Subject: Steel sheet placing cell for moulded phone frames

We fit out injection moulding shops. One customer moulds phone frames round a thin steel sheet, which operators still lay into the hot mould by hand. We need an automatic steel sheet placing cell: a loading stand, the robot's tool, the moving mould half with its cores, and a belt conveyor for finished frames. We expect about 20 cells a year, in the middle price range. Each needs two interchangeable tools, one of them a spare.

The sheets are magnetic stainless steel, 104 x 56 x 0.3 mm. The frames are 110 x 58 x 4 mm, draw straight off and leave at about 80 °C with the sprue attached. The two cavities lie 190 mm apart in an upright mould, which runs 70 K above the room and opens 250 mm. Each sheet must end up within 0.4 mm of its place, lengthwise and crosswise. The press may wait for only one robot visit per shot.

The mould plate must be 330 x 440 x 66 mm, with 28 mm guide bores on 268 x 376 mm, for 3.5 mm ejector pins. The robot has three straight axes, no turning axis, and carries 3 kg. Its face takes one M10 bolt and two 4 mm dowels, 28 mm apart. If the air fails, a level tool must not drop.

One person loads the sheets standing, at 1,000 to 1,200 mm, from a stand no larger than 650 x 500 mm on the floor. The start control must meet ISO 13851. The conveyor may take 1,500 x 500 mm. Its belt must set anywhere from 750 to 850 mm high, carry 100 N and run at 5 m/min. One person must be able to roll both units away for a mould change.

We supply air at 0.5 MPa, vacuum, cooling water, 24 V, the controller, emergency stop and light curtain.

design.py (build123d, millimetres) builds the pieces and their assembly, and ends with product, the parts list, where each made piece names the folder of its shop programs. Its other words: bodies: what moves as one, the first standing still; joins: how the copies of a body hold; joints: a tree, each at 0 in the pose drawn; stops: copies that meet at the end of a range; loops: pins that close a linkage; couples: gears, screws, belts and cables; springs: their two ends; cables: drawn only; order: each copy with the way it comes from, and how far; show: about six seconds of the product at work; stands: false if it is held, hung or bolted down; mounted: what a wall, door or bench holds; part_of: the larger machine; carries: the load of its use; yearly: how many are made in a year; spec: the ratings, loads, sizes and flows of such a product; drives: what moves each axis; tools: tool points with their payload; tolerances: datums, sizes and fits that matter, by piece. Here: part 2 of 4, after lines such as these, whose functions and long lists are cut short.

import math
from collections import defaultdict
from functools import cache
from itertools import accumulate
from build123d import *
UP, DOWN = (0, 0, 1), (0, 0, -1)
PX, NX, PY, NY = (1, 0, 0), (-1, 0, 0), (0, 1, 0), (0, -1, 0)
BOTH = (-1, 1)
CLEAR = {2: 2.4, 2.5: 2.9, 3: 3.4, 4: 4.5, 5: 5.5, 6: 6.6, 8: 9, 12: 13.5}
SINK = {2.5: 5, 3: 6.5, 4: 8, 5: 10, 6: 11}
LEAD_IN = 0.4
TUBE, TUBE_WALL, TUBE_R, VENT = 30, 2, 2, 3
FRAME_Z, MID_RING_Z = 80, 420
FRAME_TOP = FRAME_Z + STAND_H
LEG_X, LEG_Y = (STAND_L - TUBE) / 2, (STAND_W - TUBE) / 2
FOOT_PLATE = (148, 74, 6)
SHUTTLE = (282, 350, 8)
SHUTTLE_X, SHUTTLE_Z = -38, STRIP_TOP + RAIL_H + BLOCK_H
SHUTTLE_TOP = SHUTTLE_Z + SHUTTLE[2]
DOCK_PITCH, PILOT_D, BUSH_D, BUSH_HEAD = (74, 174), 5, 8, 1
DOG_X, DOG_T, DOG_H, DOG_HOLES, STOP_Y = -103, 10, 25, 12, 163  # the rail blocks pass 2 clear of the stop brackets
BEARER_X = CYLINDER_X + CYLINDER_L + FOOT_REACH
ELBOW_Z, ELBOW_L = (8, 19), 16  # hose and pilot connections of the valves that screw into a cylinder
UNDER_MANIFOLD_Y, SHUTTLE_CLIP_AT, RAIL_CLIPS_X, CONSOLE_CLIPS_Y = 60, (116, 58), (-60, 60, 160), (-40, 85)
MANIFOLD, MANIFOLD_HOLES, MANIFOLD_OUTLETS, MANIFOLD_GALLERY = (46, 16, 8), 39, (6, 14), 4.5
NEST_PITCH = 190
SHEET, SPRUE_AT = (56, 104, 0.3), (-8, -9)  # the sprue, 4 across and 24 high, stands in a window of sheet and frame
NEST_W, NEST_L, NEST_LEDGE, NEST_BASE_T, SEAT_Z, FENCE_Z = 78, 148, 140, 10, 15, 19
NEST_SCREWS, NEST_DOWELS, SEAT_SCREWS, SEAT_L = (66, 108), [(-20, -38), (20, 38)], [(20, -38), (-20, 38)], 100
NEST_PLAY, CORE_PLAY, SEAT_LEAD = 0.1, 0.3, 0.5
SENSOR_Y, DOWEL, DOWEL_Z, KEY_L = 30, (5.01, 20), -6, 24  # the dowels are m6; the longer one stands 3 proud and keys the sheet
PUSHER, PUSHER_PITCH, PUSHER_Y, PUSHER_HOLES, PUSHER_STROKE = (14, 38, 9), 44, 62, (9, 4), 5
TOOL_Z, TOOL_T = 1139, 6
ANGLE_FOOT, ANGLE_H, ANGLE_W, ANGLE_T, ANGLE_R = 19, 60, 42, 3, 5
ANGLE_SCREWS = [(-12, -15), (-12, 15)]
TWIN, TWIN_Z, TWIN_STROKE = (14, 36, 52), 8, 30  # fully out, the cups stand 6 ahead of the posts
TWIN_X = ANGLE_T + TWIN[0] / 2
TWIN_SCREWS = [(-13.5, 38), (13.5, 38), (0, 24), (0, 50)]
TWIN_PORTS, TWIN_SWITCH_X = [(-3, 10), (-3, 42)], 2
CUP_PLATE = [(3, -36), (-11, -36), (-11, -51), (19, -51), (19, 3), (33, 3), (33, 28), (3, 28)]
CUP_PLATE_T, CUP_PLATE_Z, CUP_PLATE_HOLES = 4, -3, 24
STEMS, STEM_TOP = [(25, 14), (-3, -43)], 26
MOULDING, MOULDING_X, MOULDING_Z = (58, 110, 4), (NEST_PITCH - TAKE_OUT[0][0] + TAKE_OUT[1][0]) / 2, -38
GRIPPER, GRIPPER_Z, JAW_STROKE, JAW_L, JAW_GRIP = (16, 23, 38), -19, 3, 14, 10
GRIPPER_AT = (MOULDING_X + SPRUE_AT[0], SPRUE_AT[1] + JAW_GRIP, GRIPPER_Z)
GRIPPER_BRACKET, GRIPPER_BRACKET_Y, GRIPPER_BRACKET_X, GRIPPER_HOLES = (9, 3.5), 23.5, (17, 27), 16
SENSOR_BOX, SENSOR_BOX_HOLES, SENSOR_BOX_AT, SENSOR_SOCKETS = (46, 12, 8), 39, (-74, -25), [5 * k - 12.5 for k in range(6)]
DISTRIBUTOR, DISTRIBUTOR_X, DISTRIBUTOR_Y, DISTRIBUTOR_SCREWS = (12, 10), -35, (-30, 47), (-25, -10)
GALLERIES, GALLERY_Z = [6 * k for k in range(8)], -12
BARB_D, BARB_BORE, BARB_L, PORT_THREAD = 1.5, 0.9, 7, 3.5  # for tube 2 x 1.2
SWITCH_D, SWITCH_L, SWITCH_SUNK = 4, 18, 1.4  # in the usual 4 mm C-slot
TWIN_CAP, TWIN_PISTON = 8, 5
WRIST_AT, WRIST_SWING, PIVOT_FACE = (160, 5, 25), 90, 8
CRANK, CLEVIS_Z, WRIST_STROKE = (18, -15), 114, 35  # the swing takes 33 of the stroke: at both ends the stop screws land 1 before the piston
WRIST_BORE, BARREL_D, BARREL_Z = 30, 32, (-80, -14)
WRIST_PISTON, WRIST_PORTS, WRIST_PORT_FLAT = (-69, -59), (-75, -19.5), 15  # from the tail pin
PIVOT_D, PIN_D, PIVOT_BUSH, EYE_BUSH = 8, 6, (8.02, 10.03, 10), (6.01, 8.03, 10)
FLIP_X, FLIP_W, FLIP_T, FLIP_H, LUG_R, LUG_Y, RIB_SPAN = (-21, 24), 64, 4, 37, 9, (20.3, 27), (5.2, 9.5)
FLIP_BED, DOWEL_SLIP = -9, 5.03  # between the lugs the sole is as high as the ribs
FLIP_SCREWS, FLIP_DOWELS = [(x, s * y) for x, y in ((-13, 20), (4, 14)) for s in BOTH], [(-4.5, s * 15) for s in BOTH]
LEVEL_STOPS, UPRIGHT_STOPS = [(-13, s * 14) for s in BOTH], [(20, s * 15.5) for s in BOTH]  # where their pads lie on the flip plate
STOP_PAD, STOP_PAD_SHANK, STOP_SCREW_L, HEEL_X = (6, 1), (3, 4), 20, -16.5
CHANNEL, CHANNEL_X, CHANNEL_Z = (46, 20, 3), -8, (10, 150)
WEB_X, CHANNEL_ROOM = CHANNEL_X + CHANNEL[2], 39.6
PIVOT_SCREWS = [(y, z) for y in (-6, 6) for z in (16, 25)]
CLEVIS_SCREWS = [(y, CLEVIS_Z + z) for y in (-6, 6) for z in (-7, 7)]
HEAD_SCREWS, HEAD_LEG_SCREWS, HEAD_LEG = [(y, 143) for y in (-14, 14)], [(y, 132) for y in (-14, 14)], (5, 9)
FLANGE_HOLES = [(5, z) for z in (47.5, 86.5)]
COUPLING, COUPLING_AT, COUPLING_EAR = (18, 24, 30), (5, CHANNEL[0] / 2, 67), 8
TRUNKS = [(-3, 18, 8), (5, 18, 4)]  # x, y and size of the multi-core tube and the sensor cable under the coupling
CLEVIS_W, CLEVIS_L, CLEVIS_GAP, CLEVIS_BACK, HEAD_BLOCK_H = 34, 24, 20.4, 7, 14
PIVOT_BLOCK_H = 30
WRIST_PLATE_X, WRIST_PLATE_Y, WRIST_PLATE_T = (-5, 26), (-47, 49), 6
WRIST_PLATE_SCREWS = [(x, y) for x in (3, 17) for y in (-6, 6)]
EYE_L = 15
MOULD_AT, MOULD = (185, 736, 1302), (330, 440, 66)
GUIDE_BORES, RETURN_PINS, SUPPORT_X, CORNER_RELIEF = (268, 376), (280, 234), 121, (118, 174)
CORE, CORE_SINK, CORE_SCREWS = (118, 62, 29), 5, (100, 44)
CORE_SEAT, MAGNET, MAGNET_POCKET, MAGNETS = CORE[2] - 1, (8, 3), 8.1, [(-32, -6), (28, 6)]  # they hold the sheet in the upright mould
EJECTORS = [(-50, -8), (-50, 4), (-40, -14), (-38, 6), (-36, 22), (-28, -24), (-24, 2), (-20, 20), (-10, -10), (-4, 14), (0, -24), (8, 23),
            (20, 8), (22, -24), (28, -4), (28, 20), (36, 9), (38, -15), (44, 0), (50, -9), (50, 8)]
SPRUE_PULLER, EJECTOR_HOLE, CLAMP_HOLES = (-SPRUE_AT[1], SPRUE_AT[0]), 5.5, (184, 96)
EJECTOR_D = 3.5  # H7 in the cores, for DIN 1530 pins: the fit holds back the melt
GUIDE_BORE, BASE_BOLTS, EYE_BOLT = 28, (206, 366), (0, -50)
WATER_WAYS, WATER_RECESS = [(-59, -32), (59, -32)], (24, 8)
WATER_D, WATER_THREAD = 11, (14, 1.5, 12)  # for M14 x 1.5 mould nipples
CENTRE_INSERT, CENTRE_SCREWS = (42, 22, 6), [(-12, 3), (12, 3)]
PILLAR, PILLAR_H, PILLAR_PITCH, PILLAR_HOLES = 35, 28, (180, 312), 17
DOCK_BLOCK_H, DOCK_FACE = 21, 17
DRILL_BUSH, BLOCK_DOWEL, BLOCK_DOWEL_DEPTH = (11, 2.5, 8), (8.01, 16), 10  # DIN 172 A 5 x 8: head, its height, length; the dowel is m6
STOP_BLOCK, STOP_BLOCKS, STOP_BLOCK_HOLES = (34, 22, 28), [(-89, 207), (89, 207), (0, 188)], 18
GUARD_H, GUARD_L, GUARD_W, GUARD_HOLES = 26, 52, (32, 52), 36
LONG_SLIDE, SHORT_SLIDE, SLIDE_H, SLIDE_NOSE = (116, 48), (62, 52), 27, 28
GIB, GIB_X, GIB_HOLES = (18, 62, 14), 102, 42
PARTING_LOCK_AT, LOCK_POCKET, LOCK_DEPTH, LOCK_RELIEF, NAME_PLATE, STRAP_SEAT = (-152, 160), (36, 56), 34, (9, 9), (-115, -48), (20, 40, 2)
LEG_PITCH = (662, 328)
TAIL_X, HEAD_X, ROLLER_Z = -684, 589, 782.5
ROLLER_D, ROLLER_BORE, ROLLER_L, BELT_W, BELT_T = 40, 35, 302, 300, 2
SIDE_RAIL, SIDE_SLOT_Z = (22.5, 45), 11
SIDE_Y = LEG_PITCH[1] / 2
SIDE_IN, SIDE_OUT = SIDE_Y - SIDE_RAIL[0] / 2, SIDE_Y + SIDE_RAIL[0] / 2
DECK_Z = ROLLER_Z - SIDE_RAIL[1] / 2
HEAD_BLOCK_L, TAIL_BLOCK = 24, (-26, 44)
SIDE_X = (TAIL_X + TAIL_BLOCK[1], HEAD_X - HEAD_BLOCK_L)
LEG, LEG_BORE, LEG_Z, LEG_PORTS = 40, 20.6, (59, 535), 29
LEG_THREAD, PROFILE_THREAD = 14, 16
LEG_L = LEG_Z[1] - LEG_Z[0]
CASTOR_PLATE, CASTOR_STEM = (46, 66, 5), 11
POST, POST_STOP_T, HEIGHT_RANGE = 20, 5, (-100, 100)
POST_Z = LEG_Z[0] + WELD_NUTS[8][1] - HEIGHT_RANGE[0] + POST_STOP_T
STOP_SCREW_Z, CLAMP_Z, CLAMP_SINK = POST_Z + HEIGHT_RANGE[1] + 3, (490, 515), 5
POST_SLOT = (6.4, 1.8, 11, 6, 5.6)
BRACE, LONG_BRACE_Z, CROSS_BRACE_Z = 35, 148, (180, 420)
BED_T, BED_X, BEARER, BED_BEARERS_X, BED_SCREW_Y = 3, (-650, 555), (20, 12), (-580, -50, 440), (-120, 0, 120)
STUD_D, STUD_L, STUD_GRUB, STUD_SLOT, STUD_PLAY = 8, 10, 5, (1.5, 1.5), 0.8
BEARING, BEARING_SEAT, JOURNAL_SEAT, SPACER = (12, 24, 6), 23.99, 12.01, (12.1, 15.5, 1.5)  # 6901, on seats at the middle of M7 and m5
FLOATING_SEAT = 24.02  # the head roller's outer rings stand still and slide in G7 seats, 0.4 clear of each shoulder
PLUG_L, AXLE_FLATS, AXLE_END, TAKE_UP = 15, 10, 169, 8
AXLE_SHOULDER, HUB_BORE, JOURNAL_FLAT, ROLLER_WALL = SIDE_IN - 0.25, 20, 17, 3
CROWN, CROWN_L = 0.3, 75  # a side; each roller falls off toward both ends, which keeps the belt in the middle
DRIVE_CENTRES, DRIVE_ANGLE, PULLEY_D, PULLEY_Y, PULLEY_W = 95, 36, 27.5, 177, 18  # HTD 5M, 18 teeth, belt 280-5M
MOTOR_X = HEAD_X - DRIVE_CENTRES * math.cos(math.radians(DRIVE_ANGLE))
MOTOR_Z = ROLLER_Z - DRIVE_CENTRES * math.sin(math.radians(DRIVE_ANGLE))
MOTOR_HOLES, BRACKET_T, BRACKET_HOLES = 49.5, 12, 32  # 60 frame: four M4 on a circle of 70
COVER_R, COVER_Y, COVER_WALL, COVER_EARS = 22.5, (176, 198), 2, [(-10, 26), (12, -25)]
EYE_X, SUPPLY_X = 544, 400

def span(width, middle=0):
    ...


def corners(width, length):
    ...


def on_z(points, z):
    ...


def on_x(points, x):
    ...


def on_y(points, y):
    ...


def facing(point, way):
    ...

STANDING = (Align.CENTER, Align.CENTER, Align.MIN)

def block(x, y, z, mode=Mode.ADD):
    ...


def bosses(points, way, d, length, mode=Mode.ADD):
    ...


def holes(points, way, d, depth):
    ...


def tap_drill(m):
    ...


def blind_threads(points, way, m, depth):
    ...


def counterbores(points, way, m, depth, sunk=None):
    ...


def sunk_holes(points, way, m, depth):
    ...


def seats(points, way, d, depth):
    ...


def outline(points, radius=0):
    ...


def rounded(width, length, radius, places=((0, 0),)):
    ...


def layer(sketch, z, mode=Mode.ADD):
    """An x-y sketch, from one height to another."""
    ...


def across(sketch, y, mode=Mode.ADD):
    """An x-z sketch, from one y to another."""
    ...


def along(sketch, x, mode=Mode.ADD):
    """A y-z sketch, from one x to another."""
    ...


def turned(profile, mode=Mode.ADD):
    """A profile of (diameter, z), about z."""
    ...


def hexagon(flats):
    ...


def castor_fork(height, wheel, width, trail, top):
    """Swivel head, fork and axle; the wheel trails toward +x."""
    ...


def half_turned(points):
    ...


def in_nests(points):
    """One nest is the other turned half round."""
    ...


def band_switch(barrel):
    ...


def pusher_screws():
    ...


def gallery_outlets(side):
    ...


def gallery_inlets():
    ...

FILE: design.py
def make_air_distributor():
    """Eight separate tees: each takes one core of the multi-core tube from above, and feeds one hose to each half of the tool."""
    width, height = DISTRIBUTOR
    with BuildPart() as distributor:
        block(span(width, DISTRIBUTOR_X), DISTRIBUTOR_Y, (-TOOL_T - height, -TOOL_T))
        holes([(DISTRIBUTOR_X, y, -TOOL_T) for y in DISTRIBUTOR_SCREWS], DOWN, 3, height)
        holes(gallery_outlets(-1), PX, tap_drill(3), width)
        for s in BOTH:
            holes(gallery_outlets(s), (-s, 0, 0), 3, PORT_THREAD)
        blind_threads(gallery_inlets(), DOWN, 3, PORT_THREAD)
        holes(gallery_inlets(), DOWN, 1.5, -TOOL_T - GALLERY_Z)
    return distributor.part


def make_cylinder_switch():
    with BuildPart() as switch:
        Cylinder(SWITCH_D / 2, SWITCH_L, align=STANDING)
    return switch.part


def make_sensor_box():
    length, width, height = SENSOR_BOX
    with BuildPart() as box:
        Box(length, width, height, align=STANDING)
        holes([(x, 0, 0) for x in span(SENSOR_BOX_HOLES)], UP, CLEAR[3], height)
        holes([(x, 0, height) for x in SENSOR_SOCKETS], DOWN, 3.5, 1.5)
    return box.part


def make_take_out_angle():
    t = ANGLE_T
    with BuildPart() as angle:
        across(outline([(-ANGLE_FOOT, 0), (t, 0), (t, ANGLE_H), (0, ANGLE_H), (0, t), (-ANGLE_FOOT, t)]), span(ANGLE_W))
        fillet(angle.edges().filter_by(Axis.Y).sort_by_distance((t, 0, 0))[0], 2 * t)
        fillet(angle.edges().filter_by(Axis.Y).sort_by_distance((0, 0, t))[0], t)
        fillet(angle.edges().filter_by(Axis.X).group_by(Axis.Z)[-1], ANGLE_R)
        holes(on_z(ANGLE_SCREWS, 0), UP, CLEAR[3], t)
        holes(on_x(TWIN_SCREWS, 0), PX, CLEAR[3], t)
    return angle.part


def twin_ports():
    return on_y(TWIN_PORTS, -TWIN[1] / 2)


def make_take_out_cylinder():
    t, width, height = TWIN
    with BuildPart() as body:
        Box(t, width, height, align=STANDING)
        for y in (-6, 6):
            block((t / 2 - 2.5, t / 2), span(4, y), (0, height), Mode.SUBTRACT)
        holes([(TWIN_SWITCH_X, y, 0) for y in span(width - 2 * SWITCH_SUNK)], UP, SWITCH_D, height)
        holes(twin_ports(), PY, 3, PORT_THREAD)
        holes([(0, y, 0) for y in span(16)], UP, 4.06, TWIN_CAP)
        holes([(0, y, TWIN_CAP) for y in span(16)], UP, 6, TWIN_PISTON + TWIN_STROKE)
        holes([(0, y, height) for y in span(16)], DOWN, 7, 1.5)
        holes([(-t / 2, y, z - TWIN_Z) for y, z in TWIN_SCREWS], PX, 3, 6.5)
    return body.part


def make_take_out_rods():
    end = CUP_PLATE_Z + CUP_PLATE_T - TWIN_Z
    with BuildPart() as rods:
        block(span(12), span(34), (end, -1))
        bosses([(0, y, -1) for y in span(16)], UP, 4, 1 + TWIN_CAP + TWIN_STROKE)
        bosses([(0, y, TWIN_CAP + TWIN_STROKE) for y in span(16)], UP, 5.94, TWIN_PISTON)
        holes([(0, y, end) for y in span(CUP_PLATE_HOLES)], UP, 3, -1 - end)
    return rods.part


def make_cup_plate():
    with BuildPart() as plate:
        layer(outline(CUP_PLATE, 2), (0, CUP_PLATE_T))
        holes([(TWIN_X, y, 0) for y in span(CUP_PLATE_HOLES)] + [(x, GRIPPER_BRACKET_Y, 0) for x in GRIPPER_BRACKET_X], UP, CLEAR[3], CUP_PLATE_T)
        holes(on_z(STEMS, 0), UP, CLEAR[6], CUP_PLATE_T)
    return plate.part


def make_cup_stem():
    """From the collar that lies under the cup plate."""
    with BuildPart() as stem:
        turned([(BARB_BORE, -23), (3.5, -23), (3.5, -3), (6, -3), (6, 15), (4.5, 15), (4.5, 22), (BARB_D, 22), (BARB_D, STEM_TOP), (BARB_BORE, STEM_TOP)])
        layer(hexagon(9), (-3, 0))
        holes([(0, 0, -3)], UP, BARB_BORE, 3)
    return stem.part


def make_take_out_cup():
    lip = MOULDING_Z + MOULDING[2] - CUP_PLATE_Z
    with BuildPart() as cup:
        turned([(3.5, -19), (7, -19), (7, -24), (5, -26), (11, lip), (9.5, lip), (1.2, -27), (1.2, -23), (3.5, -23)])
    return cup.part


def make_phone_frame():
    """Its underside is what the core's seat forms; it has no undercut."""
    width, length, t = MOULDING
    step = CORE[2] - CORE_SEAT
    with BuildPart() as frame:
        layer(rounded(*SHEET[:2], 4), (0, step))
        layer(rounded(width, length, 4), (step, t))
        layer(rounded(28, 62, 2, [(-5, -2)]), (0, t), Mode.SUBTRACT)
        layer(rounded(9, 12, 2, [(19, -8), (-2, 42)]), (0, t), Mode.SUBTRACT)
    return frame.part


def gripper_screws():
    return [(x, GRIPPER_BRACKET_Y, GRIPPER_Z + GRIPPER[0] / 2 + GRIPPER_BRACKET[1]) for x in span(GRIPPER_HOLES, GRIPPER_AT[0])]


def make_gripper_bracket():
    """From the take-out angle's heel; its thin end reaches under the tool plate."""
    (width, t), sole = GRIPPER_BRACKET, GRIPPER_Z + GRIPPER[0] / 2
    start, step, end = GRIPPER_AT[0] - 13, GRIPPER_BRACKET_X[0] - 3.5, GRIPPER_BRACKET_X[1] + 4
    with BuildPart() as bracket:
        across(outline([(start, sole), (end, sole), (end, CUP_PLATE_Z), (step, CUP_PLATE_Z), (step, sole + t), (start, sole + t)]), span(width, GRIPPER_BRACKET_Y))
        holes([(x, GRIPPER_BRACKET_Y, sole) for x in GRIPPER_BRACKET_X], UP, 3, CUP_PLATE_Z - sole)
        sunk_holes(gripper_screws(), DOWN, 3, t)
    return bracket.part


def gripper_threads():
    return [(-GRIPPER[0] / 2, y, GRIPPER_BRACKET_Y - GRIPPER_AT[1]) for y in span(GRIPPER_HOLES)]


def make_sprue_gripper():
    way = span(2 * (JAW_STROKE + 6))
    with BuildPart() as body:
        Box(*GRIPPER, align=STANDING)
        block(span(4.1), way, (0, 2), Mode.SUBTRACT)
        block(span(7.1), way, (2, 5.1), Mode.SUBTRACT)
        holes(gripper_threads(), PX, 3, 6)
        holes([(0, 0, GRIPPER[2])], DOWN, 3, PORT_THREAD)
        holes([(0, GRIPPER[1] / 2 - SWITCH_SUNK, GRIPPER[2])], DOWN, SWITCH_D, SWITCH_L + 4)
    return body.part


def make_gripper_jaw():
    face, back = JAW_STROKE + 1, JAW_STROKE + 6
    with BuildPart() as jaw:
        block(span(7), (face, back), (2.05, 5.05))
        along(outline([(face, -JAW_L), (face + 2, -JAW_L), (back, -5), (back, 2.05), (face, 2.05)]), span(4))
    return jaw.part


def make_cable_tie():
    """Round a 10 mm bar of the tool plate and the tube or cable on it."""
    room = TRUNKS[0][2]
    with BuildPart() as tie:
        along(rounded(12, TOOL_T + room + 2, 1, [(0, (room - TOOL_T) / 2)]), span(2.5))
        block(span(2.5), span(10), (-TOOL_T, room), Mode.SUBTRACT)
    return tie.part


# ======== Wrist

def pin_hole(x, d, width):
    for s in BOTH:
        seats([(x, s * width / 2, 0)], (0, -s, 0), d, width)


def stop_pads():
    return on_z(LEVEL_STOPS, FLIP_BED) + on_z(UPRIGHT_STOPS, FLIP_T - WRIST_AT[2])


def make_stop_pad():
    """From under its head."""
    (head, t), d, length = STOP_PAD, STOP_PAD_SHANK[0] + 0.03, STOP_PAD_SHANK[1]
    with BuildPart() as pad:
        turned([(0, -length), (d - 0.4, -length), (d, 0.6 - length), (d, 0), (head, 0), (head, t), (0, t)])
    return pad.part


def make_flip_plate():
    sole, back = -WRIST_AT[2], FLIP_X[0] + 3.5
    width = span(FLIP_W, -WRIST_AT[1])
    half = [(back, LUG_Y[1]), (LUG_R, LUG_Y[1]), (LUG_R, RIB_SPAN[1]), (FLIP_X[1], RIB_SPAN[1])]
    with BuildSketch() as bed:
        add(outline(half + [(x, -y) for x, y in half[::-1]]))
        add(outline([(FLIP_X[0], width[0]), (back, width[0]), (back, width[1]), (FLIP_X[0], width[1])]))
        fillet([bed.vertices().sort_by_distance((x, y, 0))[0] for x, y in ((LUG_R, RIB_SPAN[1]), (LUG_R, -RIB_SPAN[1]), (back, -LUG_Y[1]))], 4.5)
    with BuildPart() as plate:
        block(FLIP_X, width, (sole, sole + FLIP_T))
        block((FLIP_X[0], back), width, (sole, sole + FLIP_H))
        layer(bed.sketch, (sole, FLIP_BED))
        for s in BOTH:
            block(span(2 * LUG_R), (s * LUG_Y[0], s * LUG_Y[1]), (sole, 0))
            bosses([(0, s * LUG_Y[0], 0)], (0, s, 0), 2 * LUG_R, LUG_Y[1] - LUG_Y[0])
        layer(rounded(32, 2 * RIB_SPAN[0], 4.5, [(FLIP_X[1], 0)]), (sole, FLIP_BED), Mode.SUBTRACT)  # room for the rod eye, between the ribs
        pin_hole(0, PIVOT_D, 2 * LUG_Y[1])
        holes([(CRANK[0], -RIB_SPAN[1], CRANK[1])], PY, PIN_D, 2 * RIB_SPAN[1])
        holes(on_z(FLIP_SCREWS, sole), UP, 4, FLIP_BED - sole)
        seats(on_z(FLIP_DOWELS, sole), UP, DOWEL_SLIP, FLIP_BED - sole)
        holes(stop_pads(), DOWN, STOP_PAD_SHANK[0], FLIP_BED - sole)
    return plate.part


def upright_screws(x):
    """The stop screws that the pads on the sole meet after a quarter turn."""
    return [(x, y, z) for z, y in UPRIGHT_STOPS]


def make_pivot_block():
    """The channel stands on its heel, which carries the two stop screws for the level tool."""
    foot = -PIVOT_FACE * math.cos(math.radians(45))
    with BuildPart() as pivot:
        across(outline([(PIVOT_FACE, 0), (PIVOT_FACE, PIVOT_BLOCK_H), (WEB_X, PIVOT_BLOCK_H), (WEB_X, CHANNEL_Z[0]), (HEEL_X, CHANNEL_Z[0]),
                        (HEEL_X, 2 * foot - HEEL_X), (foot, foot)]), span(CHANNEL_ROOM))
        bosses([(0, -CHANNEL_ROOM / 2, 0)], PY, 2 * PIVOT_FACE, CHANNEL_ROOM)
        pin_hole(0, PIVOT_D + 2, CHANNEL_ROOM)
        blind_threads(on_x(PIVOT_SCREWS, WEB_X), PX, 4, 7)
        holes(upright_screws(WEB_X), PX, 4, PIVOT_FACE - WEB_X)
        holes(on_z(LEVEL_STOPS, CHANNEL_Z[0]), DOWN, 4, STOP_SCREW_L)
    return pivot.part


def channel_profile():
    width, depth, t = CHANNEL
    half = [(CHANNEL_X, width / 2), (CHANNEL_X + depth, width / 2), (CHANNEL_X + depth, width / 2 - t), (WEB_X, width / 2 - t)]
    return outline(half + [(x, -y) for x, y in half[::-1]])


def make_wrist_channel():
    width, _, t = CHANNEL
    with BuildPart() as channel:
        layer(channel_profile(), CHANNEL_Z)
        holes(on_x(PIVOT_SCREWS + CLEVIS_SCREWS + HEAD_SCREWS + HEAD_LEG_SCREWS, CHANNEL_X), PX, CLEAR[4], t)
        holes(upright_screws(CHANNEL_X), PX, CLEAR[4], t)  # way for the key
        holes(on_y(FLANGE_HOLES, width / 2), NY, 3, width)
    return channel.part


def make_cylinder_clevis():
    """From the height of its pin."""
    half = [(WEB_X, CLEVIS_L / 2), (CRANK[0] + 2, CLEVIS_L / 2), (CRANK[0] + 9, 5)]
    with BuildPart() as clevis:
        across(outline(half + [(x, -z) for x, z in half[::-1]]), span(CLEVIS_W))
        block((WEB_X + CLEVIS_BACK, CRANK[0] + 9), span(CLEVIS_GAP), span(CLEVIS_L), Mode.SUBTRACT)
        pin_hole(CRANK[0], PIN_D, CLEVIS_W)
        holes([(WEB_X, y, z - CLEVIS_Z) for y, z in CLEVIS_SCREWS], PX, 4, CLEVIS_BACK)
    return clevis.part


def make_head_block():
    top = CHANNEL_Z[1]
    with BuildPart() as head:
        block((WEB_X, 23), span(CHANNEL_ROOM), (top - HEAD_BLOCK_H, top))
        block((WEB_X, WEB_X + HEAD_LEG[0]), span(CHANNEL_ROOM), (top - HEAD_BLOCK_H - HEAD_LEG[1], top))
        holes(on_z(WRIST_PLATE_SCREWS, top), DOWN, 4, HEAD_BLOCK_H)
        holes(on_x(HEAD_LEG_SCREWS, WEB_X), PX, 4, HEAD_LEG[0])
        blind_threads(on_x(HEAD_SCREWS, WEB_X), PX, 4, 9)
    return head.part


def make_wrist_plate():
    t, middle = WRIST_PLATE_T, sum(WRIST_PLATE_X) / 2
    with BuildPart() as plate:
        block(WRIST_PLATE_X, WRIST_PLATE_Y, (0, t))
        block((WRIST_PLATE_X[0], middle), (WRIST_PLATE_Y[1] - 7, WRIST_PLATE_Y[1]), (2, t), Mode.SUBTRACT)  # tongue under the host's clamp
        counterbores(on_z(WRIST_PLATE_SCREWS, t), DOWN, 4, t)
        holes([(middle, -32, t)], DOWN, 11, t)  # for the host's M10 bolt
        seats([(middle, y, t) for y in span(28)], DOWN, 4, t)  # for the host's dowels
    return plate.part


def make_tool_coupling():
    """From the channel's flange; the robot's keyed plug goes in on top."""
    width, depth, height = COUPLING
    ears = [(0, 0, z - COUPLING_AT[2]) for _, z in FLANGE_HOLES]
    with BuildPart() as coupling:
        block(span(width), (0, depth), span(height))
        block(span(width), (0, COUPLING_EAR), span(height + 2 * COUPLING_EAR))
        holes(ears, PY, CLEAR[3], COUPLING_EAR)
        layer(outline([(-7, 12), (7, 12), (7, 19), (4, 22), (-7, 22)]), (height / 2 - 6, height / 2), Mode.SUBTRACT)
    return coupling.part


def wrist_ports():
    return [(WRIST_PORT_FLAT, 0, z) for z in WRIST_PORTS]


def make_wrist_cylinder():
    """From its tail pin; the rod leaves toward -z."""
    (front, rear), end = BARREL_Z, WRIST_PISTON[0] - 1
    top = WRIST_PISTON[1] - 1 + WRIST_STROKE
    with BuildPart() as barrel:
        turned([(0, rear), (BARREL_D - 2, rear), (BARREL_D, rear - 1), (BARREL_D, front + 1), (BARREL_D - 2, front), (10.06, front), (10.06, end), (WRIST_BORE, end), (WRIST_BORE, top), (0, top)])
        across(outline([(-10, rear), (10, rear), (10, 14), (6, 18), (-6, 18), (-10, 14)]), span(20))
        holes([(0, -10, 0)], PY, PIN_D, 20)
        for z in WRIST_PORTS:
            block((WRIST_PORT_FLAT, BARREL_D / 2), span(12), span(9.2, z), Mode.SUBTRACT)
        holes(wrist_ports(), NX, 5, 6)
    return barrel.part


def make_check_valve():
    """It lets air out of the cylinder's cap end only while the pilot port on its top has pressure."""
    with BuildPart() as valve:
        turned([(0, -5), (5, -5), (5, 0), (9, 0), (9, 2), (11, 2), (11, 24), (0, 24)])
        bosses([(0, 0, z) for z in ELBOW_Z], PY, 8, ELBOW_L)
    return valve.part


def make_wrist_switch():
    return band_switch(BARREL_D)


def make_wrist_rod():
    """From the crank pin."""
    piston, top = (CLEVIS_Z - CRANK[1] + z for z in WRIST_PISTON)
    with BuildPart() as rod:
        turned([(0, EYE_L - 6), (6, EYE_L - 6), (6, EYE_L), (10, EYE_L), (10, piston), (WRIST_BORE - 0.06, piston), (WRIST_BORE - 0.06, top), (0, top)])
        for s in BOTH:
            block(span(10), (4 * s, 5 * s), (EYE_L, EYE_L + 4), Mode.SUBTRACT)  # spanner flats
    return rod.part


def make_rod_eye():
    with BuildPart() as eye:
        block(span(12), span(10), (0, EYE_L))
        bosses([(0, -5, 0)], PY, 12, 10)
        pin_hole(0, PIN_D + 2, 10)
        blind_threads([(0, 0, EYE_L)], DOWN, 6, 7.5)
    return eye.part


def clip_groove(d):
    return d - 2


def headed_pin(d, grip):
    """From under its head toward -z, with a groove for a DIN 6799 clip just past the grip."""
    shank, groove, end = d - 0.03, -grip - 0.2, -grip - 3
    with BuildPart() as pin:
        turned([(0, 2), (d + 2, 2), (d + 3, 1.5), (d + 3, 0), (shank, 0), (shank, end + 0.5), (shank - 1, end), (0, end)])
        turned([(clip_groove(d), groove), (d, groove), (d, groove - 0.75), (clip_groove(d), groove - 0.75)], Mode.SUBTRACT)
    return pin.part


def make_pivot_pin():
    return headed_pin(PIVOT_D, 2 * LUG_Y[1])


def make_crank_pin():
    return headed_pin(PIN_D, 2 * RIB_SPAN[1])


def make_clevis_pin():
    return headed_pin(PIN_D, CLEVIS_W)


# ======== Mould half; the lower cavity is the upper one turned half round
# The fixed half forms the frame's outside; it, the leader pins and the ejector set behind the plate are the moulder's
# The side blocks stand closed against the cores and are screwed fast; the frame draws straight off

def in_cores(points):
    return half_turned([(x, y + NEST_PITCH / 2) for x, y in points])


def pillar_screws():
    return [(s * PILLAR_HOLES / 2, -s * PILLAR_HOLES / 2) for s in BOTH]


def stop_block_screws():
    return [(x, 0) for x in span(STOP_BLOCK_HOLES)]


def guard_screws():
    return [(12, y) for y in span(GUARD_HOLES)]


def slide_screws(size):
    return [(x, size[1] - 7) for x in span(size[0] - 16)]


def gib_screws():
    return [(0, y) for y in span(GIB_HOLES)]


def mould_blocks():
    """Each kind of block on the parting face: its places, its M5 screws, and the height of their seats."""
    def twice(places):
        return [Rot(0, 0, turn) * place for turn in (0, 180) for place in places]
    cavity, (pin_x, pin_y) = NEST_PITCH / 2, (RETURN_PINS[0] / 2, RETURN_PINS[1] / 2)
    return {
        "Lock pillar": (twice([Pos(s * PILLAR_PITCH[0] / 2, PILLAR_PITCH[1] / 2) * Rot(0, 0, 45 - 45 * s) for s in BOTH]), pillar_screws(), 22),
        "Docking block": (twice([Pos(s * DOCK_PITCH[1] / 2, DOCK_PITCH[0] / 2) * Rot(0, 0, 225 - 45 * s) for s in BOTH]), pillar_screws(), 8),
        "Stop block": (twice([Pos(x, y) for x, y in STOP_BLOCKS])[:-1], stop_block_screws(), 22),
        "Upper guard": ([Pos(s * pin_x, pin_y) * Rot(0, 0, 90 - 90 * s) for s in BOTH], guard_screws(), 17),
        "Lower guard": ([Pos(s * pin_x, -pin_y) * Rot(0, 0, 90 - 90 * s) for s in BOTH], guard_screws(), 17),
        "Long side block": (twice([Pos(0, cavity + CORE[1] / 2)]), slide_screws(LONG_SLIDE), 8),
        "Short side block": (twice([Pos(CORE[0] / 2, cavity) * Rot(0, 0, -90)]), slide_screws(SHORT_SLIDE), 8),
        "Gib": (twice([Pos(-GIB_X, cavity)]), gib_screws(), 8),
    }


def make_mould_plate():
    width, height, t = MOULD
    with BuildPart() as plate:
        block(span(width), span(height), (-t, 0))
        layer(rounded(100, 100, 18, corners(2 * CORNER_RELIEF[0] + 100, 2 * CORNER_RELIEF[1] + 96)), (-4, 0), Mode.SUBTRACT)  # pry reliefs
        layer(rounded(CORE[0] + 0.06, CORE[1] + 0.06, 7, in_cores([(0, 0)])), (-CORE_SINK, 0), Mode.SUBTRACT)
        layer(rounded(*LOCK_POCKET, 7, [(s * width / 2, 0) for s in BOTH]), (-LOCK_DEPTH, 0), Mode.SUBTRACT)  # side lock pockets
        layer(rounded(*LOCK_POCKET[::-1], 7, [(0, s * height / 2) for s in BOTH]), (-LOCK_DEPTH, 0), Mode.SUBTRACT)
        layer(rounded(CENTRE_INSERT[0] + 0.4, CENTRE_INSERT[1] + 0.4, 7), (-CORE_SINK, 0), Mode.SUBTRACT)
        layer(rounded(18, 18, 7, corners(60, 60)), (-CORE_SINK, 0), Mode.SUBTRACT)
        block(NAME_PLATE, (height / 2 - 1, height / 2), (-t, 0), Mode.SUBTRACT)  # seat of the name plate
        holes(on_z(corners(*GUIDE_BORES), 0), DOWN, GUIDE_BORE, t)
        holes(on_z(corners(*GUIDE_BORES), -t), UP, 35, 8)
        springs = corners(*RETURN_PINS) + half_turned([(SUPPORT_X, 0)])
        holes(on_z(springs, 0), DOWN, 22, t)
        holes(on_z(springs, -t), UP, 46, 28)
        holes(on_z(corners(214, 168) + [(0, 0)], -t), UP, 22, 20)
        holes(on_z(corners(*CLAMP_HOLES) + in_cores([SPRUE_PULLER]), -t), UP, 18, 6)
        holes(on_z(corners(*CLAMP_HOLES) + corners(88, 338) + in_cores([(-54, 42), (-54, -42), (32, 42), (32, -42), (68, 19), (68, -19)]), -t), UP, 11, 24)
        holes(on_z(in_cores(EJECTORS + [SPRUE_PULLER]) + corners(*CLAMP_HOLES), -t), UP, EJECTOR_HOLE, t)
        counterbores(on_z(in_cores(corners(*CORE_SCREWS)), -t), UP, 6, t, 30)
        blind_threads([(place * Pos(x, y)).position for places, screws, _ in mould_blocks().values() for place in places for x, y in screws], DOWN, 5, 10)
        blind_threads(on_z([PARTING_LOCK_AT], 0), DOWN, 5, 10)
        blind_threads(on_z(CENTRE_SCREWS, -CORE_SINK), DOWN, 3, 8)
        blind_threads(on_z(corners(*BASE_BOLTS), -t), UP, 12, 22)  # bolts of the mould base
        seats(on_z(corners(*DOCK_PITCH[::-1]), 0), DOWN, BUSH_D, BLOCK_DOWEL_DEPTH)
        holes(on_z(in_cores([(-54, -42), (32, -42)]), 0), DOWN, 7, 8)
        holes(on_x(WATER_WAYS, -width / 2), PX, WATER_D, width)  # a water way along each core
        nipple, pitch, length = WATER_THREAD
        for s in BOTH:
            for d, depth in (WATER_RECESS, (nipple, WATER_RECESS[1] + length), (nipple - pitch, WATER_RECESS[1] + length + 2 * pitch)):
                holes(on_x(WATER_WAYS, s * width / 2), (-s, 0, 0), d, depth)
            holes([(s * width / 2, y, -LOCK_DEPTH) for y in span(LOCK_POCKET[1])], (-s, 0, 0), *LOCK_RELIEF)
            holes(on_x([(-39, -46), (39, -46), (-151, -12), (151 if s > 0 else 208, -12)], s * width / 2), (-s, 0, 0), 10, 10)
            holes(on_x([(0, -17)], s * (width / 2 - 18)), (-s, 0, 0), 8, 8)
        holes(on_y([(59, -33)], height / 2), NY, 24, 20)
        blind_threads(on_y([EYE_BOLT], height / 2), NY, 16, 28)  # DIN 580 eye bolt
        holes([(x, height / 2, -LOCK_DEPTH) for x in span(LOCK_POCKET[1])], NY, *LOCK_RELIEF)
        strap, reach, sunk = STRAP_SEAT  # seat of the transport strap, beside the parting lock
        along(rounded(strap, 2 * reach, 3.5, [(PARTING_LOCK_AT[1], 0)]), (-width / 2, sunk - width / 2), Mode.SUBTRACT)
        along(rounded(8, 16, 3.5, [(PARTING_LOCK_AT[1], -26)]), (-width / 2, 2 * sunk - width / 2), Mode.SUBTRACT)
        holes(on_y([(46, -12), (66, -12)], height / 2), NY, 10, 10)
        holes(on_y([(0, -17)], height / 2 - 18), NY, 8, 8)
    return plate.part


def core_seat():
    return SHEET[1] + 2 * CORE_PLAY, SHEET[0] + 2 * CORE_PLAY, 4


def make_core():
    width, length, height = CORE
    with BuildPart() as core:
        layer(rounded(width, length, 7), (0, height))
        layer(rounded(*core_seat()), (CORE_SEAT, height), Mode.SUBTRACT)  # seat of the sheet
        chamfer(core.faces().sort_by(Axis.Z)[-1].inner_wires()[0].edges(), SEAT_LEAD)
        holes(on_z(MAGNETS, CORE_SEAT), DOWN, MAGNET_POCKET, MAGNET[1])
        holes(on_z(EJECTORS + [SPRUE_PULLER], 0), UP, EJECTOR_D, height)
        blind_threads(on_z(corners(*CORE_SCREWS), 0), UP, 6, 11)
    return core.part


def make_centre_insert():
    length, width, t = CENTRE_INSERT
    with BuildPart() as insert:
        layer(rounded(length, width, 7), (0, t))
        sunk_holes(on_z(CENTRE_SCREWS, t), DOWN, 3, t)
    return insert.part


def make_magnet():
    with BuildPart() as magnet:
        bosses([(0, 0, 0)], UP, *MAGNET)
    return magnet.part

def pillar(height, screw_seat, mouth, floor, bore=0):
    with BuildPart() as piece:
        Box(PILLAR, PILLAR, height, align=STANDING)
        chamfer(piece.edges().filter_by(Axis.Z).sort_by_distance((PILLAR, PILLAR, 0))[0], 8)
        counterbores(on_z(pillar_screws(), height), DOWN, 5, height, height - screw_seat)
        holes([(x, -y, height) for x, y in pillar_screws()], DOWN, 6.6, 12)
        holes([(0, 0, height)], DOWN, mouth, height - floor)
        if bore:
            seats([(0, 0, floor)], DOWN, bore, floor)
    return piece.part


def make_lock_pillar():
    return pillar(PILLAR_H, 22, 10, PILLAR_H - 4)


def make_docking_block():
    """One reamed bore takes the hardened bush above and the mould plate's dowel below, so the plate itself places the bush."""
    return pillar(DOCK_BLOCK_H, 8, DRILL_BUSH[0] + 0.5, DOCK_FACE - DRILL_BUSH[1], BUSH_D)


def make_mould_bush():
    """From the face that the tool's post lands on."""
    (head, t, length), d, bore = DRILL_BUSH, BUSH_D + 0.02, PILOT_D + 0.02
    with BuildPart() as bush:
        turned([(bore, -length), (d - 0.6, -length), (d, 0.8 - length), (d, -t), (head, -t), (head, 0), (bore + 0.8, 0), (bore, -LEAD_IN)])
    return bush.part


def make_stop_block():
    with BuildPart() as stop:
        Box(*STOP_BLOCK, align=STANDING)
        chamfer(stop.edges().filter_by(Axis.Z), 1.5)
        counterbores(on_z(stop_block_screws(), STOP_BLOCK[2]), DOWN, 5, STOP_BLOCK[2], 6)
    return stop.part


def guard(width, notch):
    """From the return pin that it stands round."""
    edge = (MOULD[0] - RETURN_PINS[0]) / 2 + 2
    with BuildPart() as piece:
        block((edge - width, edge), span(GUARD_L), (0, GUARD_H))
        chamfer(piece.edges().filter_by(Axis.Z), 1.5)
        with BuildSketch():
            with Locations((-notch / 2, 0)):
                SlotOverall(22 + notch, 22)
        extrude(amount=GUARD_H, mode=Mode.SUBTRACT)
        counterbores(on_z(guard_screws(), GUARD_H), DOWN, 5, GUARD_H, 9)
    return piece.part


def make_upper_guard():
    return guard(GUARD_W[0], 20)


def make_lower_guard():
    return guard(GUARD_W[1], 6)


def side_block(size):
    """From the core's side; a nose at full height, then two steps down to the screws."""
    width, depth = size
    with BuildPart() as piece:
        along(outline([(0, 0), (depth, 0), (depth, 14), (depth - 14, 14), (depth - 14, 22), (SLIDE_NOSE, 22), (SLIDE_NOSE, SLIDE_H), (0, SLIDE_H)]), span(width))
        block(span(9), (SLIDE_NOSE, depth), (18, SLIDE_H), Mode.SUBTRACT)
        holes([(0, SLIDE_NOSE, SLIDE_H)], DOWN, 9, SLIDE_H - 18)
        holes([(x, 0, SLIDE_H) for x in range(-48, 49, 12) if abs(x) < width / 2 - 5], DOWN, 7, 3)  # open toward the fixed half
        holes([(x, 17, SLIDE_H) for x in span(width / 2)], DOWN, 3.5, 6)
        counterbores(on_z(slide_screws(size), 14), DOWN, 5, 14, 6)
    return piece.part


def make_long_side_block():
    return side_block(LONG_SLIDE)


def make_short_side_block():
    return side_block(SHORT_SLIDE)


def make_gib():
    with BuildPart() as gib:
        layer(rounded(GIB[0], GIB[1], 3), (0, GIB[2]))
        block(span(GIB[0]), span(10), (GIB[2] - 5, GIB[2]), Mode.SUBTRACT)
        counterbores(on_z(gib_screws(), GIB[2]), DOWN, 5, GIB[2], 6)
    return gib.part


def make_parting_lock():
    with BuildPart() as lock:
        turned([(5.5, 0), (20, 0), (20, 11), (17, 14), (10, 14), (10, 8), (5.5, 8)])
    return lock.part


# ======== Conveyor

def t_slot(neck, lip, width, depth, floor):
    """Opens toward +y at y = 0."""
    half = [(neck / 2, 0), (neck / 2, -lip), (width / 2, -lip), (width / 2, -depth + (width - floor) / 2), (floor / 2, -depth)]
    return outline(half + [(-x, y) for x, y in half[::-1]])


def square_profile(side, slot):
    with BuildSketch() as profile:
        RectangleRounded(side, side, 1.5)
        with Locations(*[Rot(0, 0, turn) * Pos(0, side / 2) for turn in range(0, 360, 90)]):
            add(slot, mode=Mode.SUBTRACT)
        Circle(tap_drill(5) / 2, mode=Mode.SUBTRACT)
    return profile.sketch


def post_profile():
    return square_profile(POST, t_slot(*POST_SLOT))


def brace_profile():
    return square_profile(BRACE, t_slot(8, 3, 20, 11.5, 8))


def leg_profile():
    slot = t_slot(8, 1.5, 12, 4, 10)
    with BuildSketch() as profile:
        RectangleRounded(LEG, LEG, 3)
        Rectangle(LEG_BORE, LEG_BORE, mode=Mode.SUBTRACT)
        with Locations(*[Rot(0, 0, turn) * Pos(0, LEG / 2) for turn in range(0, 360, 90)]):
            add(slot, mode=Mode.SUBTRACT)
        with Locations(*corners(LEG_PORTS, LEG_PORTS)):
            Circle(tap_drill(5) / 2, mode=Mode.SUBTRACT)
    return profile.sketch


def side_profile():
    width, height = SIDE_RAIL
    slot = t_slot(6, 1.8, 11, 6, 6)
    with BuildSketch() as profile:
        RectangleRounded(width, height, 1.5)
        with Locations(*[Rot(0, 0, turn) * Pos(0, height / 2) for turn in (0, 180)], *[Rot(0, 0, turn) * Pos(s * SIDE_SLOT_Z, width / 2) for turn in (90, 270) for s in BOTH]):
            add(slot, mode=Mode.SUBTRACT)
        with Locations(*[(0, s * SIDE_SLOT_Z) for s in BOTH]):
            Circle(tap_drill(5) / 2, mode=Mode.SUBTRACT)
        RectangleRounded(width - 5, 7, 1, mode=Mode.SUBTRACT)
    return profile.sketch


def leg_bolts(hand):
    """Height above the leg's foot and way to the brace, for each brace that meets it."""
    return [(LONG_BRACE_Z - LEG_Z[0], (hand, 0, 0))] + [(z - LEG_Z[0], PY) for z in CROSS_BRACE_Z]


def conveyor_leg(hand):
    with BuildPart() as leg:
        layer(leg_profile(), (0, LEG_L))
        holes(on_z(corners(LEG_PORTS, LEG_PORTS), 0), UP, 5, LEG_THREAD)
        for z, way in leg_bolts(hand):  # the screw goes in through the far wall, and its head sinks clear of the post
            counterbores([Vector(0, 0, z) - Vector(way) * LEG / 2], way, 5, LEG, 33.5)
        counterbores([(0, -LEG / 2, z - LEG_Z[0]) for z in CLAMP_Z], PY, 5, LEG / 2, CLAMP_SINK)
        for d, depth in ((5, LEG / 2), (SINK[5], CLAMP_SINK)):
            holes([(0, -LEG / 2, STOP_SCREW_Z - LEG_Z[0])], PY, d, depth)
    return leg.part


def make_right_leg():
    return conveyor_leg(1)


def make_left_leg():
    return conveyor_leg(-1)


def tapped_profile(profile, length):
    with BuildPart() as bar:
        layer(profile, (0, length))
        holes([(0, 0, 0)], UP, 5, PROFILE_THREAD)
        holes([(0, 0, length)], DOWN, 5, PROFILE_THREAD)
    return bar.part


def make_long_brace():
    return tapped_profile(brace_profile(), LEG_PITCH[0] - LEG)


def make_cross_brace():
    return tapped_profile(brace_profile(), LEG_PITCH[1] - LEG)


def make_inner_post():
    return tapped_profile(post_profile(), DECK_Z - POST_Z)


def make_post_stop():
    with BuildPart() as stop:
        layer(rounded(POST, POST, 1.5), (0, POST_STOP_T))
        sunk_holes([(0, 0, 0)], UP, 5, POST_STOP_T)
    return stop.part


def make_castor_plate():
    width, length, t = CASTOR_PLATE
    with BuildPart() as plate:
        layer(rounded(width, length, 4), (0, t))
        sunk_holes(on_z(corners(LEG_PORTS, LEG_PORTS), 0), UP, 5, t)
        holes(on_z(corners(width - 13, length - 13), 0), UP, CLEAR[5], t)
        holes([(0, 0, 0)], UP, CLEAR[8], t)
    return plate.part


def make_conveyor_castor():
    with BuildPart() as castor:
        castor_fork(LEG_Z[0] - CASTOR_PLATE[2], 45, 28, 18, 0)
        bosses([(0, 0, 0)], UP, 8, CASTOR_STEM)
    return castor.part


def make_twin_wheel():
    with BuildPart() as wheel:
        turned([(8.2, -14), (42, -14), (45, -12), (45, -2), (40, -1), (40, 1), (45, 2), (45, 12), (42, 14), (8.2, 14)])
    return wheel.part


def side_rail(side):
    width, height = SIDE_RAIL
    with BuildPart() as rail:
        along(side_profile(), SIDE_X)
        for x, way in zip(SIDE_X, (PX, NX)):
            holes([(x, 0, s * SIDE_SLOT_Z) for s in BOTH], way, 5, PROFILE_THREAD)
        counterbores([(x, 0, height / 2) for x in span(LEG_PITCH[0])], DOWN, 5, height, 7)
        if side > 0:
            counterbores([(SUPPLY_X, 0, height / 2)], DOWN, 5, height, 7)
            counterbores([(x, 0, height / 2) for x in span(BRACKET_HOLES, MOTOR_X)], DOWN, 6, height, 7)  # a size over: the motor slides to tension its belt
        counterbores([(x, side * width / 2, SIDE_SLOT_Z) for x in BED_BEARERS_X], (0, -side, 0), 5, width, 7)
    return rail.part


def make_near_side_rail():
    return side_rail(-1)


def make_drive_side_rail():
    return side_rail(1)


def make_rail_stud():
    with BuildPart() as stud:
        turned([(0, -10), (4, -10), (5, -9.5), (5, -2), (3.8, -2), (3.8, 0), (STUD_D - 0.1, 0), (STUD_D - 0.1, STUD_L - 0.5), (STUD_D - 1.1, STUD_L), (0, STUD_L)])
        block(span(STUD_SLOT[0]), span(STUD_D), (STUD_L - STUD_SLOT[1], STUD_L), Mode.SUBTRACT)
    return stud.part


def stud_seats(x, way):
    """A hole and a slot for the rail's studs in the face at x, and a set screw into each from the outer (+y) side."""
    depth = STUD_L + 0.5
    holes([(x, 0, SIDE_SLOT_Z)], way, STUD_D, depth)
    along(rounded(STUD_D, STUD_D + STUD_PLAY, 3.5, [(0, -SIDE_SLOT_Z)]), sorted((x, x + way[0] * depth)), Mode.SUBTRACT)
    holes([(x + way[0] * STUD_GRUB, SIDE_RAIL[0] / 2, s * SIDE_SLOT_Z) for s in BOTH], NY, 4, SIDE_RAIL[0] / 2)


def make_head_bearing_block():
    """From the roller's axis."""
    width, height = SIDE_RAIL
    with BuildPart() as end:
        block((-HEAD_BLOCK_L, 0), span(width), span(height))
        bosses([(0, -width / 2, 0)], PY, height, width)
        holes([(0, -width / 2, 0)], PY, 18, width)
        seats([(0, -width / 2, 0)], PY, FLOATING_SEAT, BEARING[2] + 1.2)
        stud_seats(-HEAD_BLOCK_L, PX)
    return end.part


def make_tail_block():
    """From the idler's axis; the axle's flats slide in the pocket."""
    width, height = SIDE_RAIL
    with BuildPart() as end:
        block(TAIL_BLOCK, span(width), span(height))
        fillet(end.edges().filter_by(Axis.Y).group_by(Axis.X)[0], 10)
        across(rounded(BEARING[0] + 2 * TAKE_UP, AXLE_FLATS + 0.2, 3.5), (-width / 2, AXLE_END + 0.5 - SIDE_Y), Mode.SUBTRACT)
        counterbores([(TAIL_BLOCK[0], 0, 0)], PX, 5, 15)
        holes([(6, width / 2, z) for z in span(AXLE_FLATS)], NY, 2, 2)  # tracking marks
        stud_seats(TAIL_BLOCK[1], NX)
    return end.part


def make_roller_tube():
    half = ROLLER_L / 2
    with BuildPart() as tube:
        end = [(ROLLER_D, half - CROWN_L), (ROLLER_D - 2 * CROWN, half),
               (ROLLER_BORE + 1, half), (ROLLER_BORE, half - 0.5), (ROLLER_BORE, half - PLUG_L), (ROLLER_D - 2 * ROLLER_WALL, half - PLUG_L)]
        turned(end + [(d, -z) for d, z in end[::-1]])
    return tube.part


def plug_profile():
    """The part that is bonded into the roller tube with retaining compound, from the tube's end."""
    d = ROLLER_BORE - 0.06
    return [(d - 0.6, -PLUG_L), (d, 1 - PLUG_L), (d, 0)]


def journal(end, flat):
    shoulder, tip, d = SIDE_IN + 0.8 - ROLLER_L / 2, end - ROLLER_L / 2, BEARING[0] - 0.03
    seat = [(JOURNAL_SEAT, shoulder), (JOURNAL_SEAT, shoulder + BEARING[2]), (d, shoulder + BEARING[2] + 1)]
    with BuildPart() as piece:
        turned([(0, -PLUG_L), *plug_profile(), (15, 0), (15, shoulder), *seat, (d, tip - 0.5), (d - 1, tip), (0, tip)])
        if flat:
            block((BEARING[0] / 2 - 1, d), span(d), (tip - flat, tip), Mode.SUBTRACT)
    return piece.part


def make_drive_journal():
    return journal(PULLEY_Y + PULLEY_W - 1, JOURNAL_FLAT)


def make_plain_journal():
    return journal(SIDE_OUT - 1.25, 0)


def make_idler_hub():
    with BuildPart() as hub:
        turned([(HUB_BORE, -PLUG_L), *plug_profile(), (BEARING_SEAT + 0.8, 0), (BEARING_SEAT, -0.4), (BEARING_SEAT, -BEARING[2]), (HUB_BORE, -BEARING[2])])
    return hub.part


def make_idler_axle():
    d = BEARING[0]
    with BuildPart() as axle:
        Cylinder(d / 2, 2 * AXLE_END)
        for end, side in corners(2, 2):
            block(span(d), (side * AXLE_FLATS / 2, side * d), (end * AXLE_SHOULDER, end * AXLE_END), Mode.SUBTRACT)
        holes([(-d / 2, 0, s * SIDE_Y) for s in BOTH], PX, 5, d)
    return axle.part


def loop_section(centres, inner, thickness):
    """A closed band round two wheels, the first on the origin and the second toward -x."""
    with BuildSketch() as band:
        with Locations((-centres / 2, 0)):
            SlotCenterToCenter(centres, inner + 2 * thickness)
            if inner:
                SlotCenterToCenter(centres, inner, mode=Mode.SUBTRACT)
    return band.sketch


def make_conveyor_belt():
    with BuildPart() as belt:
        across(loop_section(HEAD_X - TAIL_X, ROLLER_D, BELT_T), span(BELT_W))
    return belt.part


def make_slider_bed():
    with BuildPart() as bed:
        block(BED_X, span(2 * SIDE_IN - 1.5), (0, BED_T))
        sunk_holes([(x, y, BED_T) for x in BED_BEARERS_X for y in BED_SCREW_Y], DOWN, 3, BED_T)
    return bed.part


def make_bed_bearer():
    width, height = BEARER
    with BuildPart() as bearer:
        Box(width, 2 * SIDE_IN, height)
        holes([(0, y, height / 2) for y in BED_SCREW_Y], DOWN, 3, height)
        for s in BOTH:
            blind_threads([(0, s * SIDE_IN, 0)], (0, -s, 0), 5, 12)
    return bearer.part


def make_motor_bracket():
    """From the motor's axis."""
    top = DECK_Z - MOTOR_Z
    with BuildPart() as bracket:
        wing = [(36, -2), (78, 28), (78, top - 1)]  # closes the back of the drive cover
        across(outline([(-36, top), (-36, -24), (-27, -33), (27, -33), (36, -24), *wing, (36, top)]), span(BRACKET_T))
        fillet(bracket.edges().filter_by(Axis.Y).sort_by_distance(on_y(wing, 0)[0])[0], 8)
        holes([(0, -BRACKET_T / 2, 0)], PY, 24.1, BRACKET_T)
        holes(on_y(corners(MOTOR_HOLES, MOTOR_HOLES), -BRACKET_T / 2), PY, 4, BRACKET_T)
        holes(on_y(COVER_EARS, -BRACKET_T / 2), PY, 3, BRACKET_T)
        blind_threads([(x, 0, top) for x in span(BRACKET_HOLES)], DOWN, 5, 14)
    return bracket.part


def make_gear_motor():
    with BuildPart() as motor:
        layer(rounded(60, 60, 4), (-40, 0))
        turned([(0, 3), (24, 3), (24, -40), (58, -40), (58, -92), (52, -95), (0, -95)])
        holes([(0, 0, 3)], DOWN, 12.06, 25)
        holes(on_z(corners(MOTOR_HOLES, MOTOR_HOLES), 0), DOWN, CLEAR[4], 40)
    return motor.part


def make_motor_shaft():
    with BuildPart() as shaft:
        bosses([(0, 0, -22)], UP, 12, 56)
        block((5, 6), span(12), (14, 34), Mode.SUBTRACT)
    return shaft.part


def make_pulley():
    """Teeth are left plain."""
    with BuildPart() as pulley:
        turned([(12, 0), (22, 0), (22, 6), (32, 6), (32, 7), (PULLEY_D, 7), (PULLEY_D, PULLEY_W - 1), (32, PULLEY_W - 1), (32, PULLEY_W), (12, PULLEY_W)])
        holes([(0, 0, 3)], PX, 4, 11)
    return pulley.part


def make_drive_belt():
    with BuildPart() as belt:
        across(loop_section(DRIVE_CENTRES, PULLEY_D, 1.7), span(9))
    return belt.part


def make_drive_cover():
    """From the motor's axis, on the bracket's outer face."""
    rim, face = (y - SIDE_Y - BRACKET_T / 2 for y in COVER_Y)
    lean = Rot(0, 0, 180 + DRIVE_ANGLE)
    with BuildPart() as cover:
        across(lean * loop_section(DRIVE_CENTRES, 0, COVER_R), (rim, face))
        bosses(on_y(COVER_EARS, 0), PY, 14, rim + 4)
        across(lean * loop_section(DRIVE_CENTRES, 0, COVER_R - COVER_WALL), (0, face - COVER_WALL), Mode.SUBTRACT)
        holes(on_y(COVER_EARS, 0), PY, CLEAR[3], rim + 4)
    return cover.part


def make_photo_sensor():
    with BuildPart() as sensor:
        block(span(14), span(22), (0, 9))
        chamfer(sensor.edges().filter_by(Axis.X).group_by(Axis.Z)[-1].sort_by(Axis.Y)[-1], 4)
        counterbores([(0, 0, 9)], DOWN, 3, 9, 4)
    return sensor.part


def make_slot_nut(m):
    with BuildPart() as nut:
        along(outline([(-5, 0), (5, 0), (5, -1.7), (3.5, -3.2), (-3.5, -3.2), (-5, -1.7)]), span(10))
        holes([(0, 0, 0)], DOWN, m, 3.2)
    return nut.part


def make_conveyor_inlet():
    with BuildPart() as inlet:
        block(span(40), span(20), (-16, 0))
        bosses([(-10, 0, -16)], DOWN, 12, 10)  # the M12 socket points down, which keeps its plug clear of the sagging return strand
        holes([(0, 0, 0)], DOWN, 5, 14)
    return inlet.part


# ======== Where each copy stands, which body carries it, and the order in which it goes in

PLACES, BODIES, JOINS, JOINTS, DRIVES, CABLES, LOOPS, STOPS, SPRINGS = defaultdict(list), defaultdict(list), [], [], [], [], [], [], []
SCREWS = {"Cap": "ISO4762", "Button": "ISO7380", "Countersunk": "ISO10642", "Set": "ISO4026"}  # set screws, rod threads and the screws of shuttle, tools and wrists go in with thread lock


def numbers(vector):
    return [round(v, 3) + 0 for v in vector]


class Unit:
    """Pieces that are put together in one place, given in the unit's own frame."""

    def __init__(self, name, at=Location(), body="frame"):
        self.name, self.at, self.body, self.steps = name, at, body, []

    def point(self, point):
        return numbers((self.at * Pos(*point)).position)

    def way(self, way):
        return numbers((self.at * Pos(*way)).position - self.at.position)

    def copy(self, piece, place, body=None):
        PLACES[piece].append(self.at * place)
        BODIES[body or self.body].append(name := f"{piece}-{len(PLACES[piece])}")
        return name

    def step(self, names, way=UP, travel=40, **more):
        self.steps.append({"put": names, "from": self.way(way), "travel": travel, **more})
        return names

    def put(self, piece, places, way=UP, travel=40, body=None, **more):
        return self.step([self.copy(piece, place, body) for place in places], way, travel, **more)

    def one(self, piece, place=Location(), way=UP, travel=40, body=None, **more):
        return self.put(piece, [place], way, travel, body, **more)[0]

    def push(self, piece, points, way=UP, travel=30, body=None):
        return self.put(piece, [facing(p, way) for p in points], way, travel, body)

    def screw(self, kind, m, length, points, way=UP, body=None):
        return self.push(f"{kind} screw M{m}x{length}", points, way, length + 2, body)

    def take(self, unit, way=UP, travel=60):
        self.steps.append({"group": unit.name, "steps": unit.steps})
        self.step(["@" + unit.name], way, travel)

    def joint(self, name, kind, at, axis, reach=None, on=None, moves=None, **more):
        JOINTS.append({"name": name, "type": kind, "on": on or self.body, "moves": moves or name, "at": self.point(at), "axis": self.way(axis),
                       **({"range": list(reach)} if reach else {}), **more})

    def path(self, *points, body=None):
        return [[body or self.body, self.point(point), self.way(way)] for point, way in points]


def join(how, one, *others):
    JOINS.extend([other, one, how] for other in others)


def drive(joint, by, rated, speed):
    """Cylinders: rated at 0.5 MPa, peak at 0.7 MPa; slides are rated pushing."""
    DRIVES.append({"joint": joint, "by": by, "rated": rated, "peak": round(1.4 * rated, 1), "speed": speed})


def cable(d, through, finish="black rubber"):
    CABLES.append({"d": d, "finish": finish, "through": through})


def weld_frame():
    frame = Unit("stand frame")
    low, top, turn = FRAME_Z + TUBE / 2, FRAME_TOP - TUBE / 2, Rot(0, 0, 90)
    legs, top_rails = {}, []
    for j in BOTH:
        for i in BOTH:
            flipped = Rot(180 * (j > 0), 180 * (i > 0), 0)
            plate = frame.one("Foot plate", Pos(i * LEG_X, j * LEG_Y, FRAME_Z - FOOT_PLATE[2] * (i == j)) * flipped)
            join("weld", plate, frame.one("Weld nut M12", Pos(i * LEG_X, j * LEG_Y, FRAME_Z)))
            legs[i, j] = frame.one("Stand leg", Pos(i * LEG_X, j * LEG_Y, FRAME_Z))
            join("weld", plate, legs[i, j])
    for z in (low, MID_RING_Z, top):
        for s, top_end in zip(BOTH, ("Far rail", "Console rail")):
            rail = frame.one("Top rail" if z == top else "Long rail", Pos(0, s * LEG_Y, z))
            join("weld", rail, legs[-1, s], legs[1, s])
            join("weld", frame.one(top_end if z == top else "Cross rail", Pos(s * LEG_X, 0, z) * turn), legs[s, -1], legs[s, 1])
            top_rails += [rail] * (z == top)
    join("weld", frame.one("Middle rail", Pos(BEARER_X, 0, top) * turn), *top_rails)
    return frame


def build_nest(number, at):
    nest = Unit(f"nest {number}", at, "shuttle")
    base = nest.one("Nest base")
    join("press", base, *[nest.one(piece, Pos(x, y, DOWEL_Z)) for piece, (x, y) in zip(("Dowel", "Nest key"), NEST_DOWELS)])
    nest.one("Nest block", Pos(0, 0, NEST_BASE_T))
    nest.screw("Countersunk", 3, 12, on_z(SEAT_SCREWS, SEAT_Z))
    nest.one("Sheet sensor", Pos(0, SENSOR_Y, SEAT_Z - 0.5))
    nest.push("Fine lock nut", [(0, SENSOR_Y, 0)], DOWN)
    for side, turn in (("a", 0), ("b", 180)):
        name = f"locator {number}{side}"
        end = Unit(name, at * Rot(0, 0, turn) * Pos(0, 0, NEST_BASE_T + PUSHER[2] / 2), "shuttle")
        end.one("Locator bar", Pos(0, SHEET[1] / 2 + NEST_PLAY, 0), body=name)  # set by turning the rods, so that it cannot buckle the sheet
        for x in span(PUSHER_PITCH):
            pair = end.step([end.copy("Locator cylinder", Pos(x, PUSHER_Y)), end.copy("Locator rod", Pos(x, PUSHER_Y), name)], PY, 20)
        end.joint(name, "slide", (PUSHER_PITCH / 2, PUSHER_Y, 0), PY, (0, PUSHER_STROKE))
        drive(name, pair, 10, 50)
        nest.take(end)
    nest.screw("Cap", 2.5, 16, on_z(pusher_screws(), NEST_BASE_T + PUSHER[2]))
    return nest


def build_shuttle():
    shuttle = Unit("shuttle", Pos(SHUTTLE_X, 0, SHUTTLE_TOP), "shuttle")
    under = -SHUTTLE[2]
    plate = shuttle.one("Shuttle plate", Pos(0, 0, under))
    join("press", plate, *shuttle.push("Docking bush", on_z(corners(*DOCK_PITCH), 0)))
    shuttle.one("Stop dog", Pos(DOG_X, STOP_Y, under), DOWN)
    shuttle.screw("Cap", 4, 12, [(DOG_X, y, -4) for y in span(DOG_HOLES, STOP_Y)])
    shuttle.put("Manifold", [Rot(0, 0, turn) * Pos(0, UNDER_MANIFOLD_Y, under) * Rot(180, 0, 0) for turn in (180, 0)], DOWN)  # the first one's end port is plugged
    shuttle.screw("Cap", 3, 12, on_z(corners(MANIFOLD_HOLES, 2 * UNDER_MANIFOLD_Y), under - MANIFOLD[2]), DOWN)
    join("glue", plate, shuttle.one("Cable clip", Pos(*SHUTTLE_CLIP_AT, under), DOWN))
    for number, turn in enumerate((180, 0), 1):
        shuttle.take(build_nest(number, shuttle.at * Rot(0, 0, turn) * Pos(NEST_PITCH / 2, 0)))
    shuttle.screw("Cap", 4, 12, on_z(in_nests(corners(*NEST_SCREWS)), NEST_BASE_T - 5))
    return shuttle
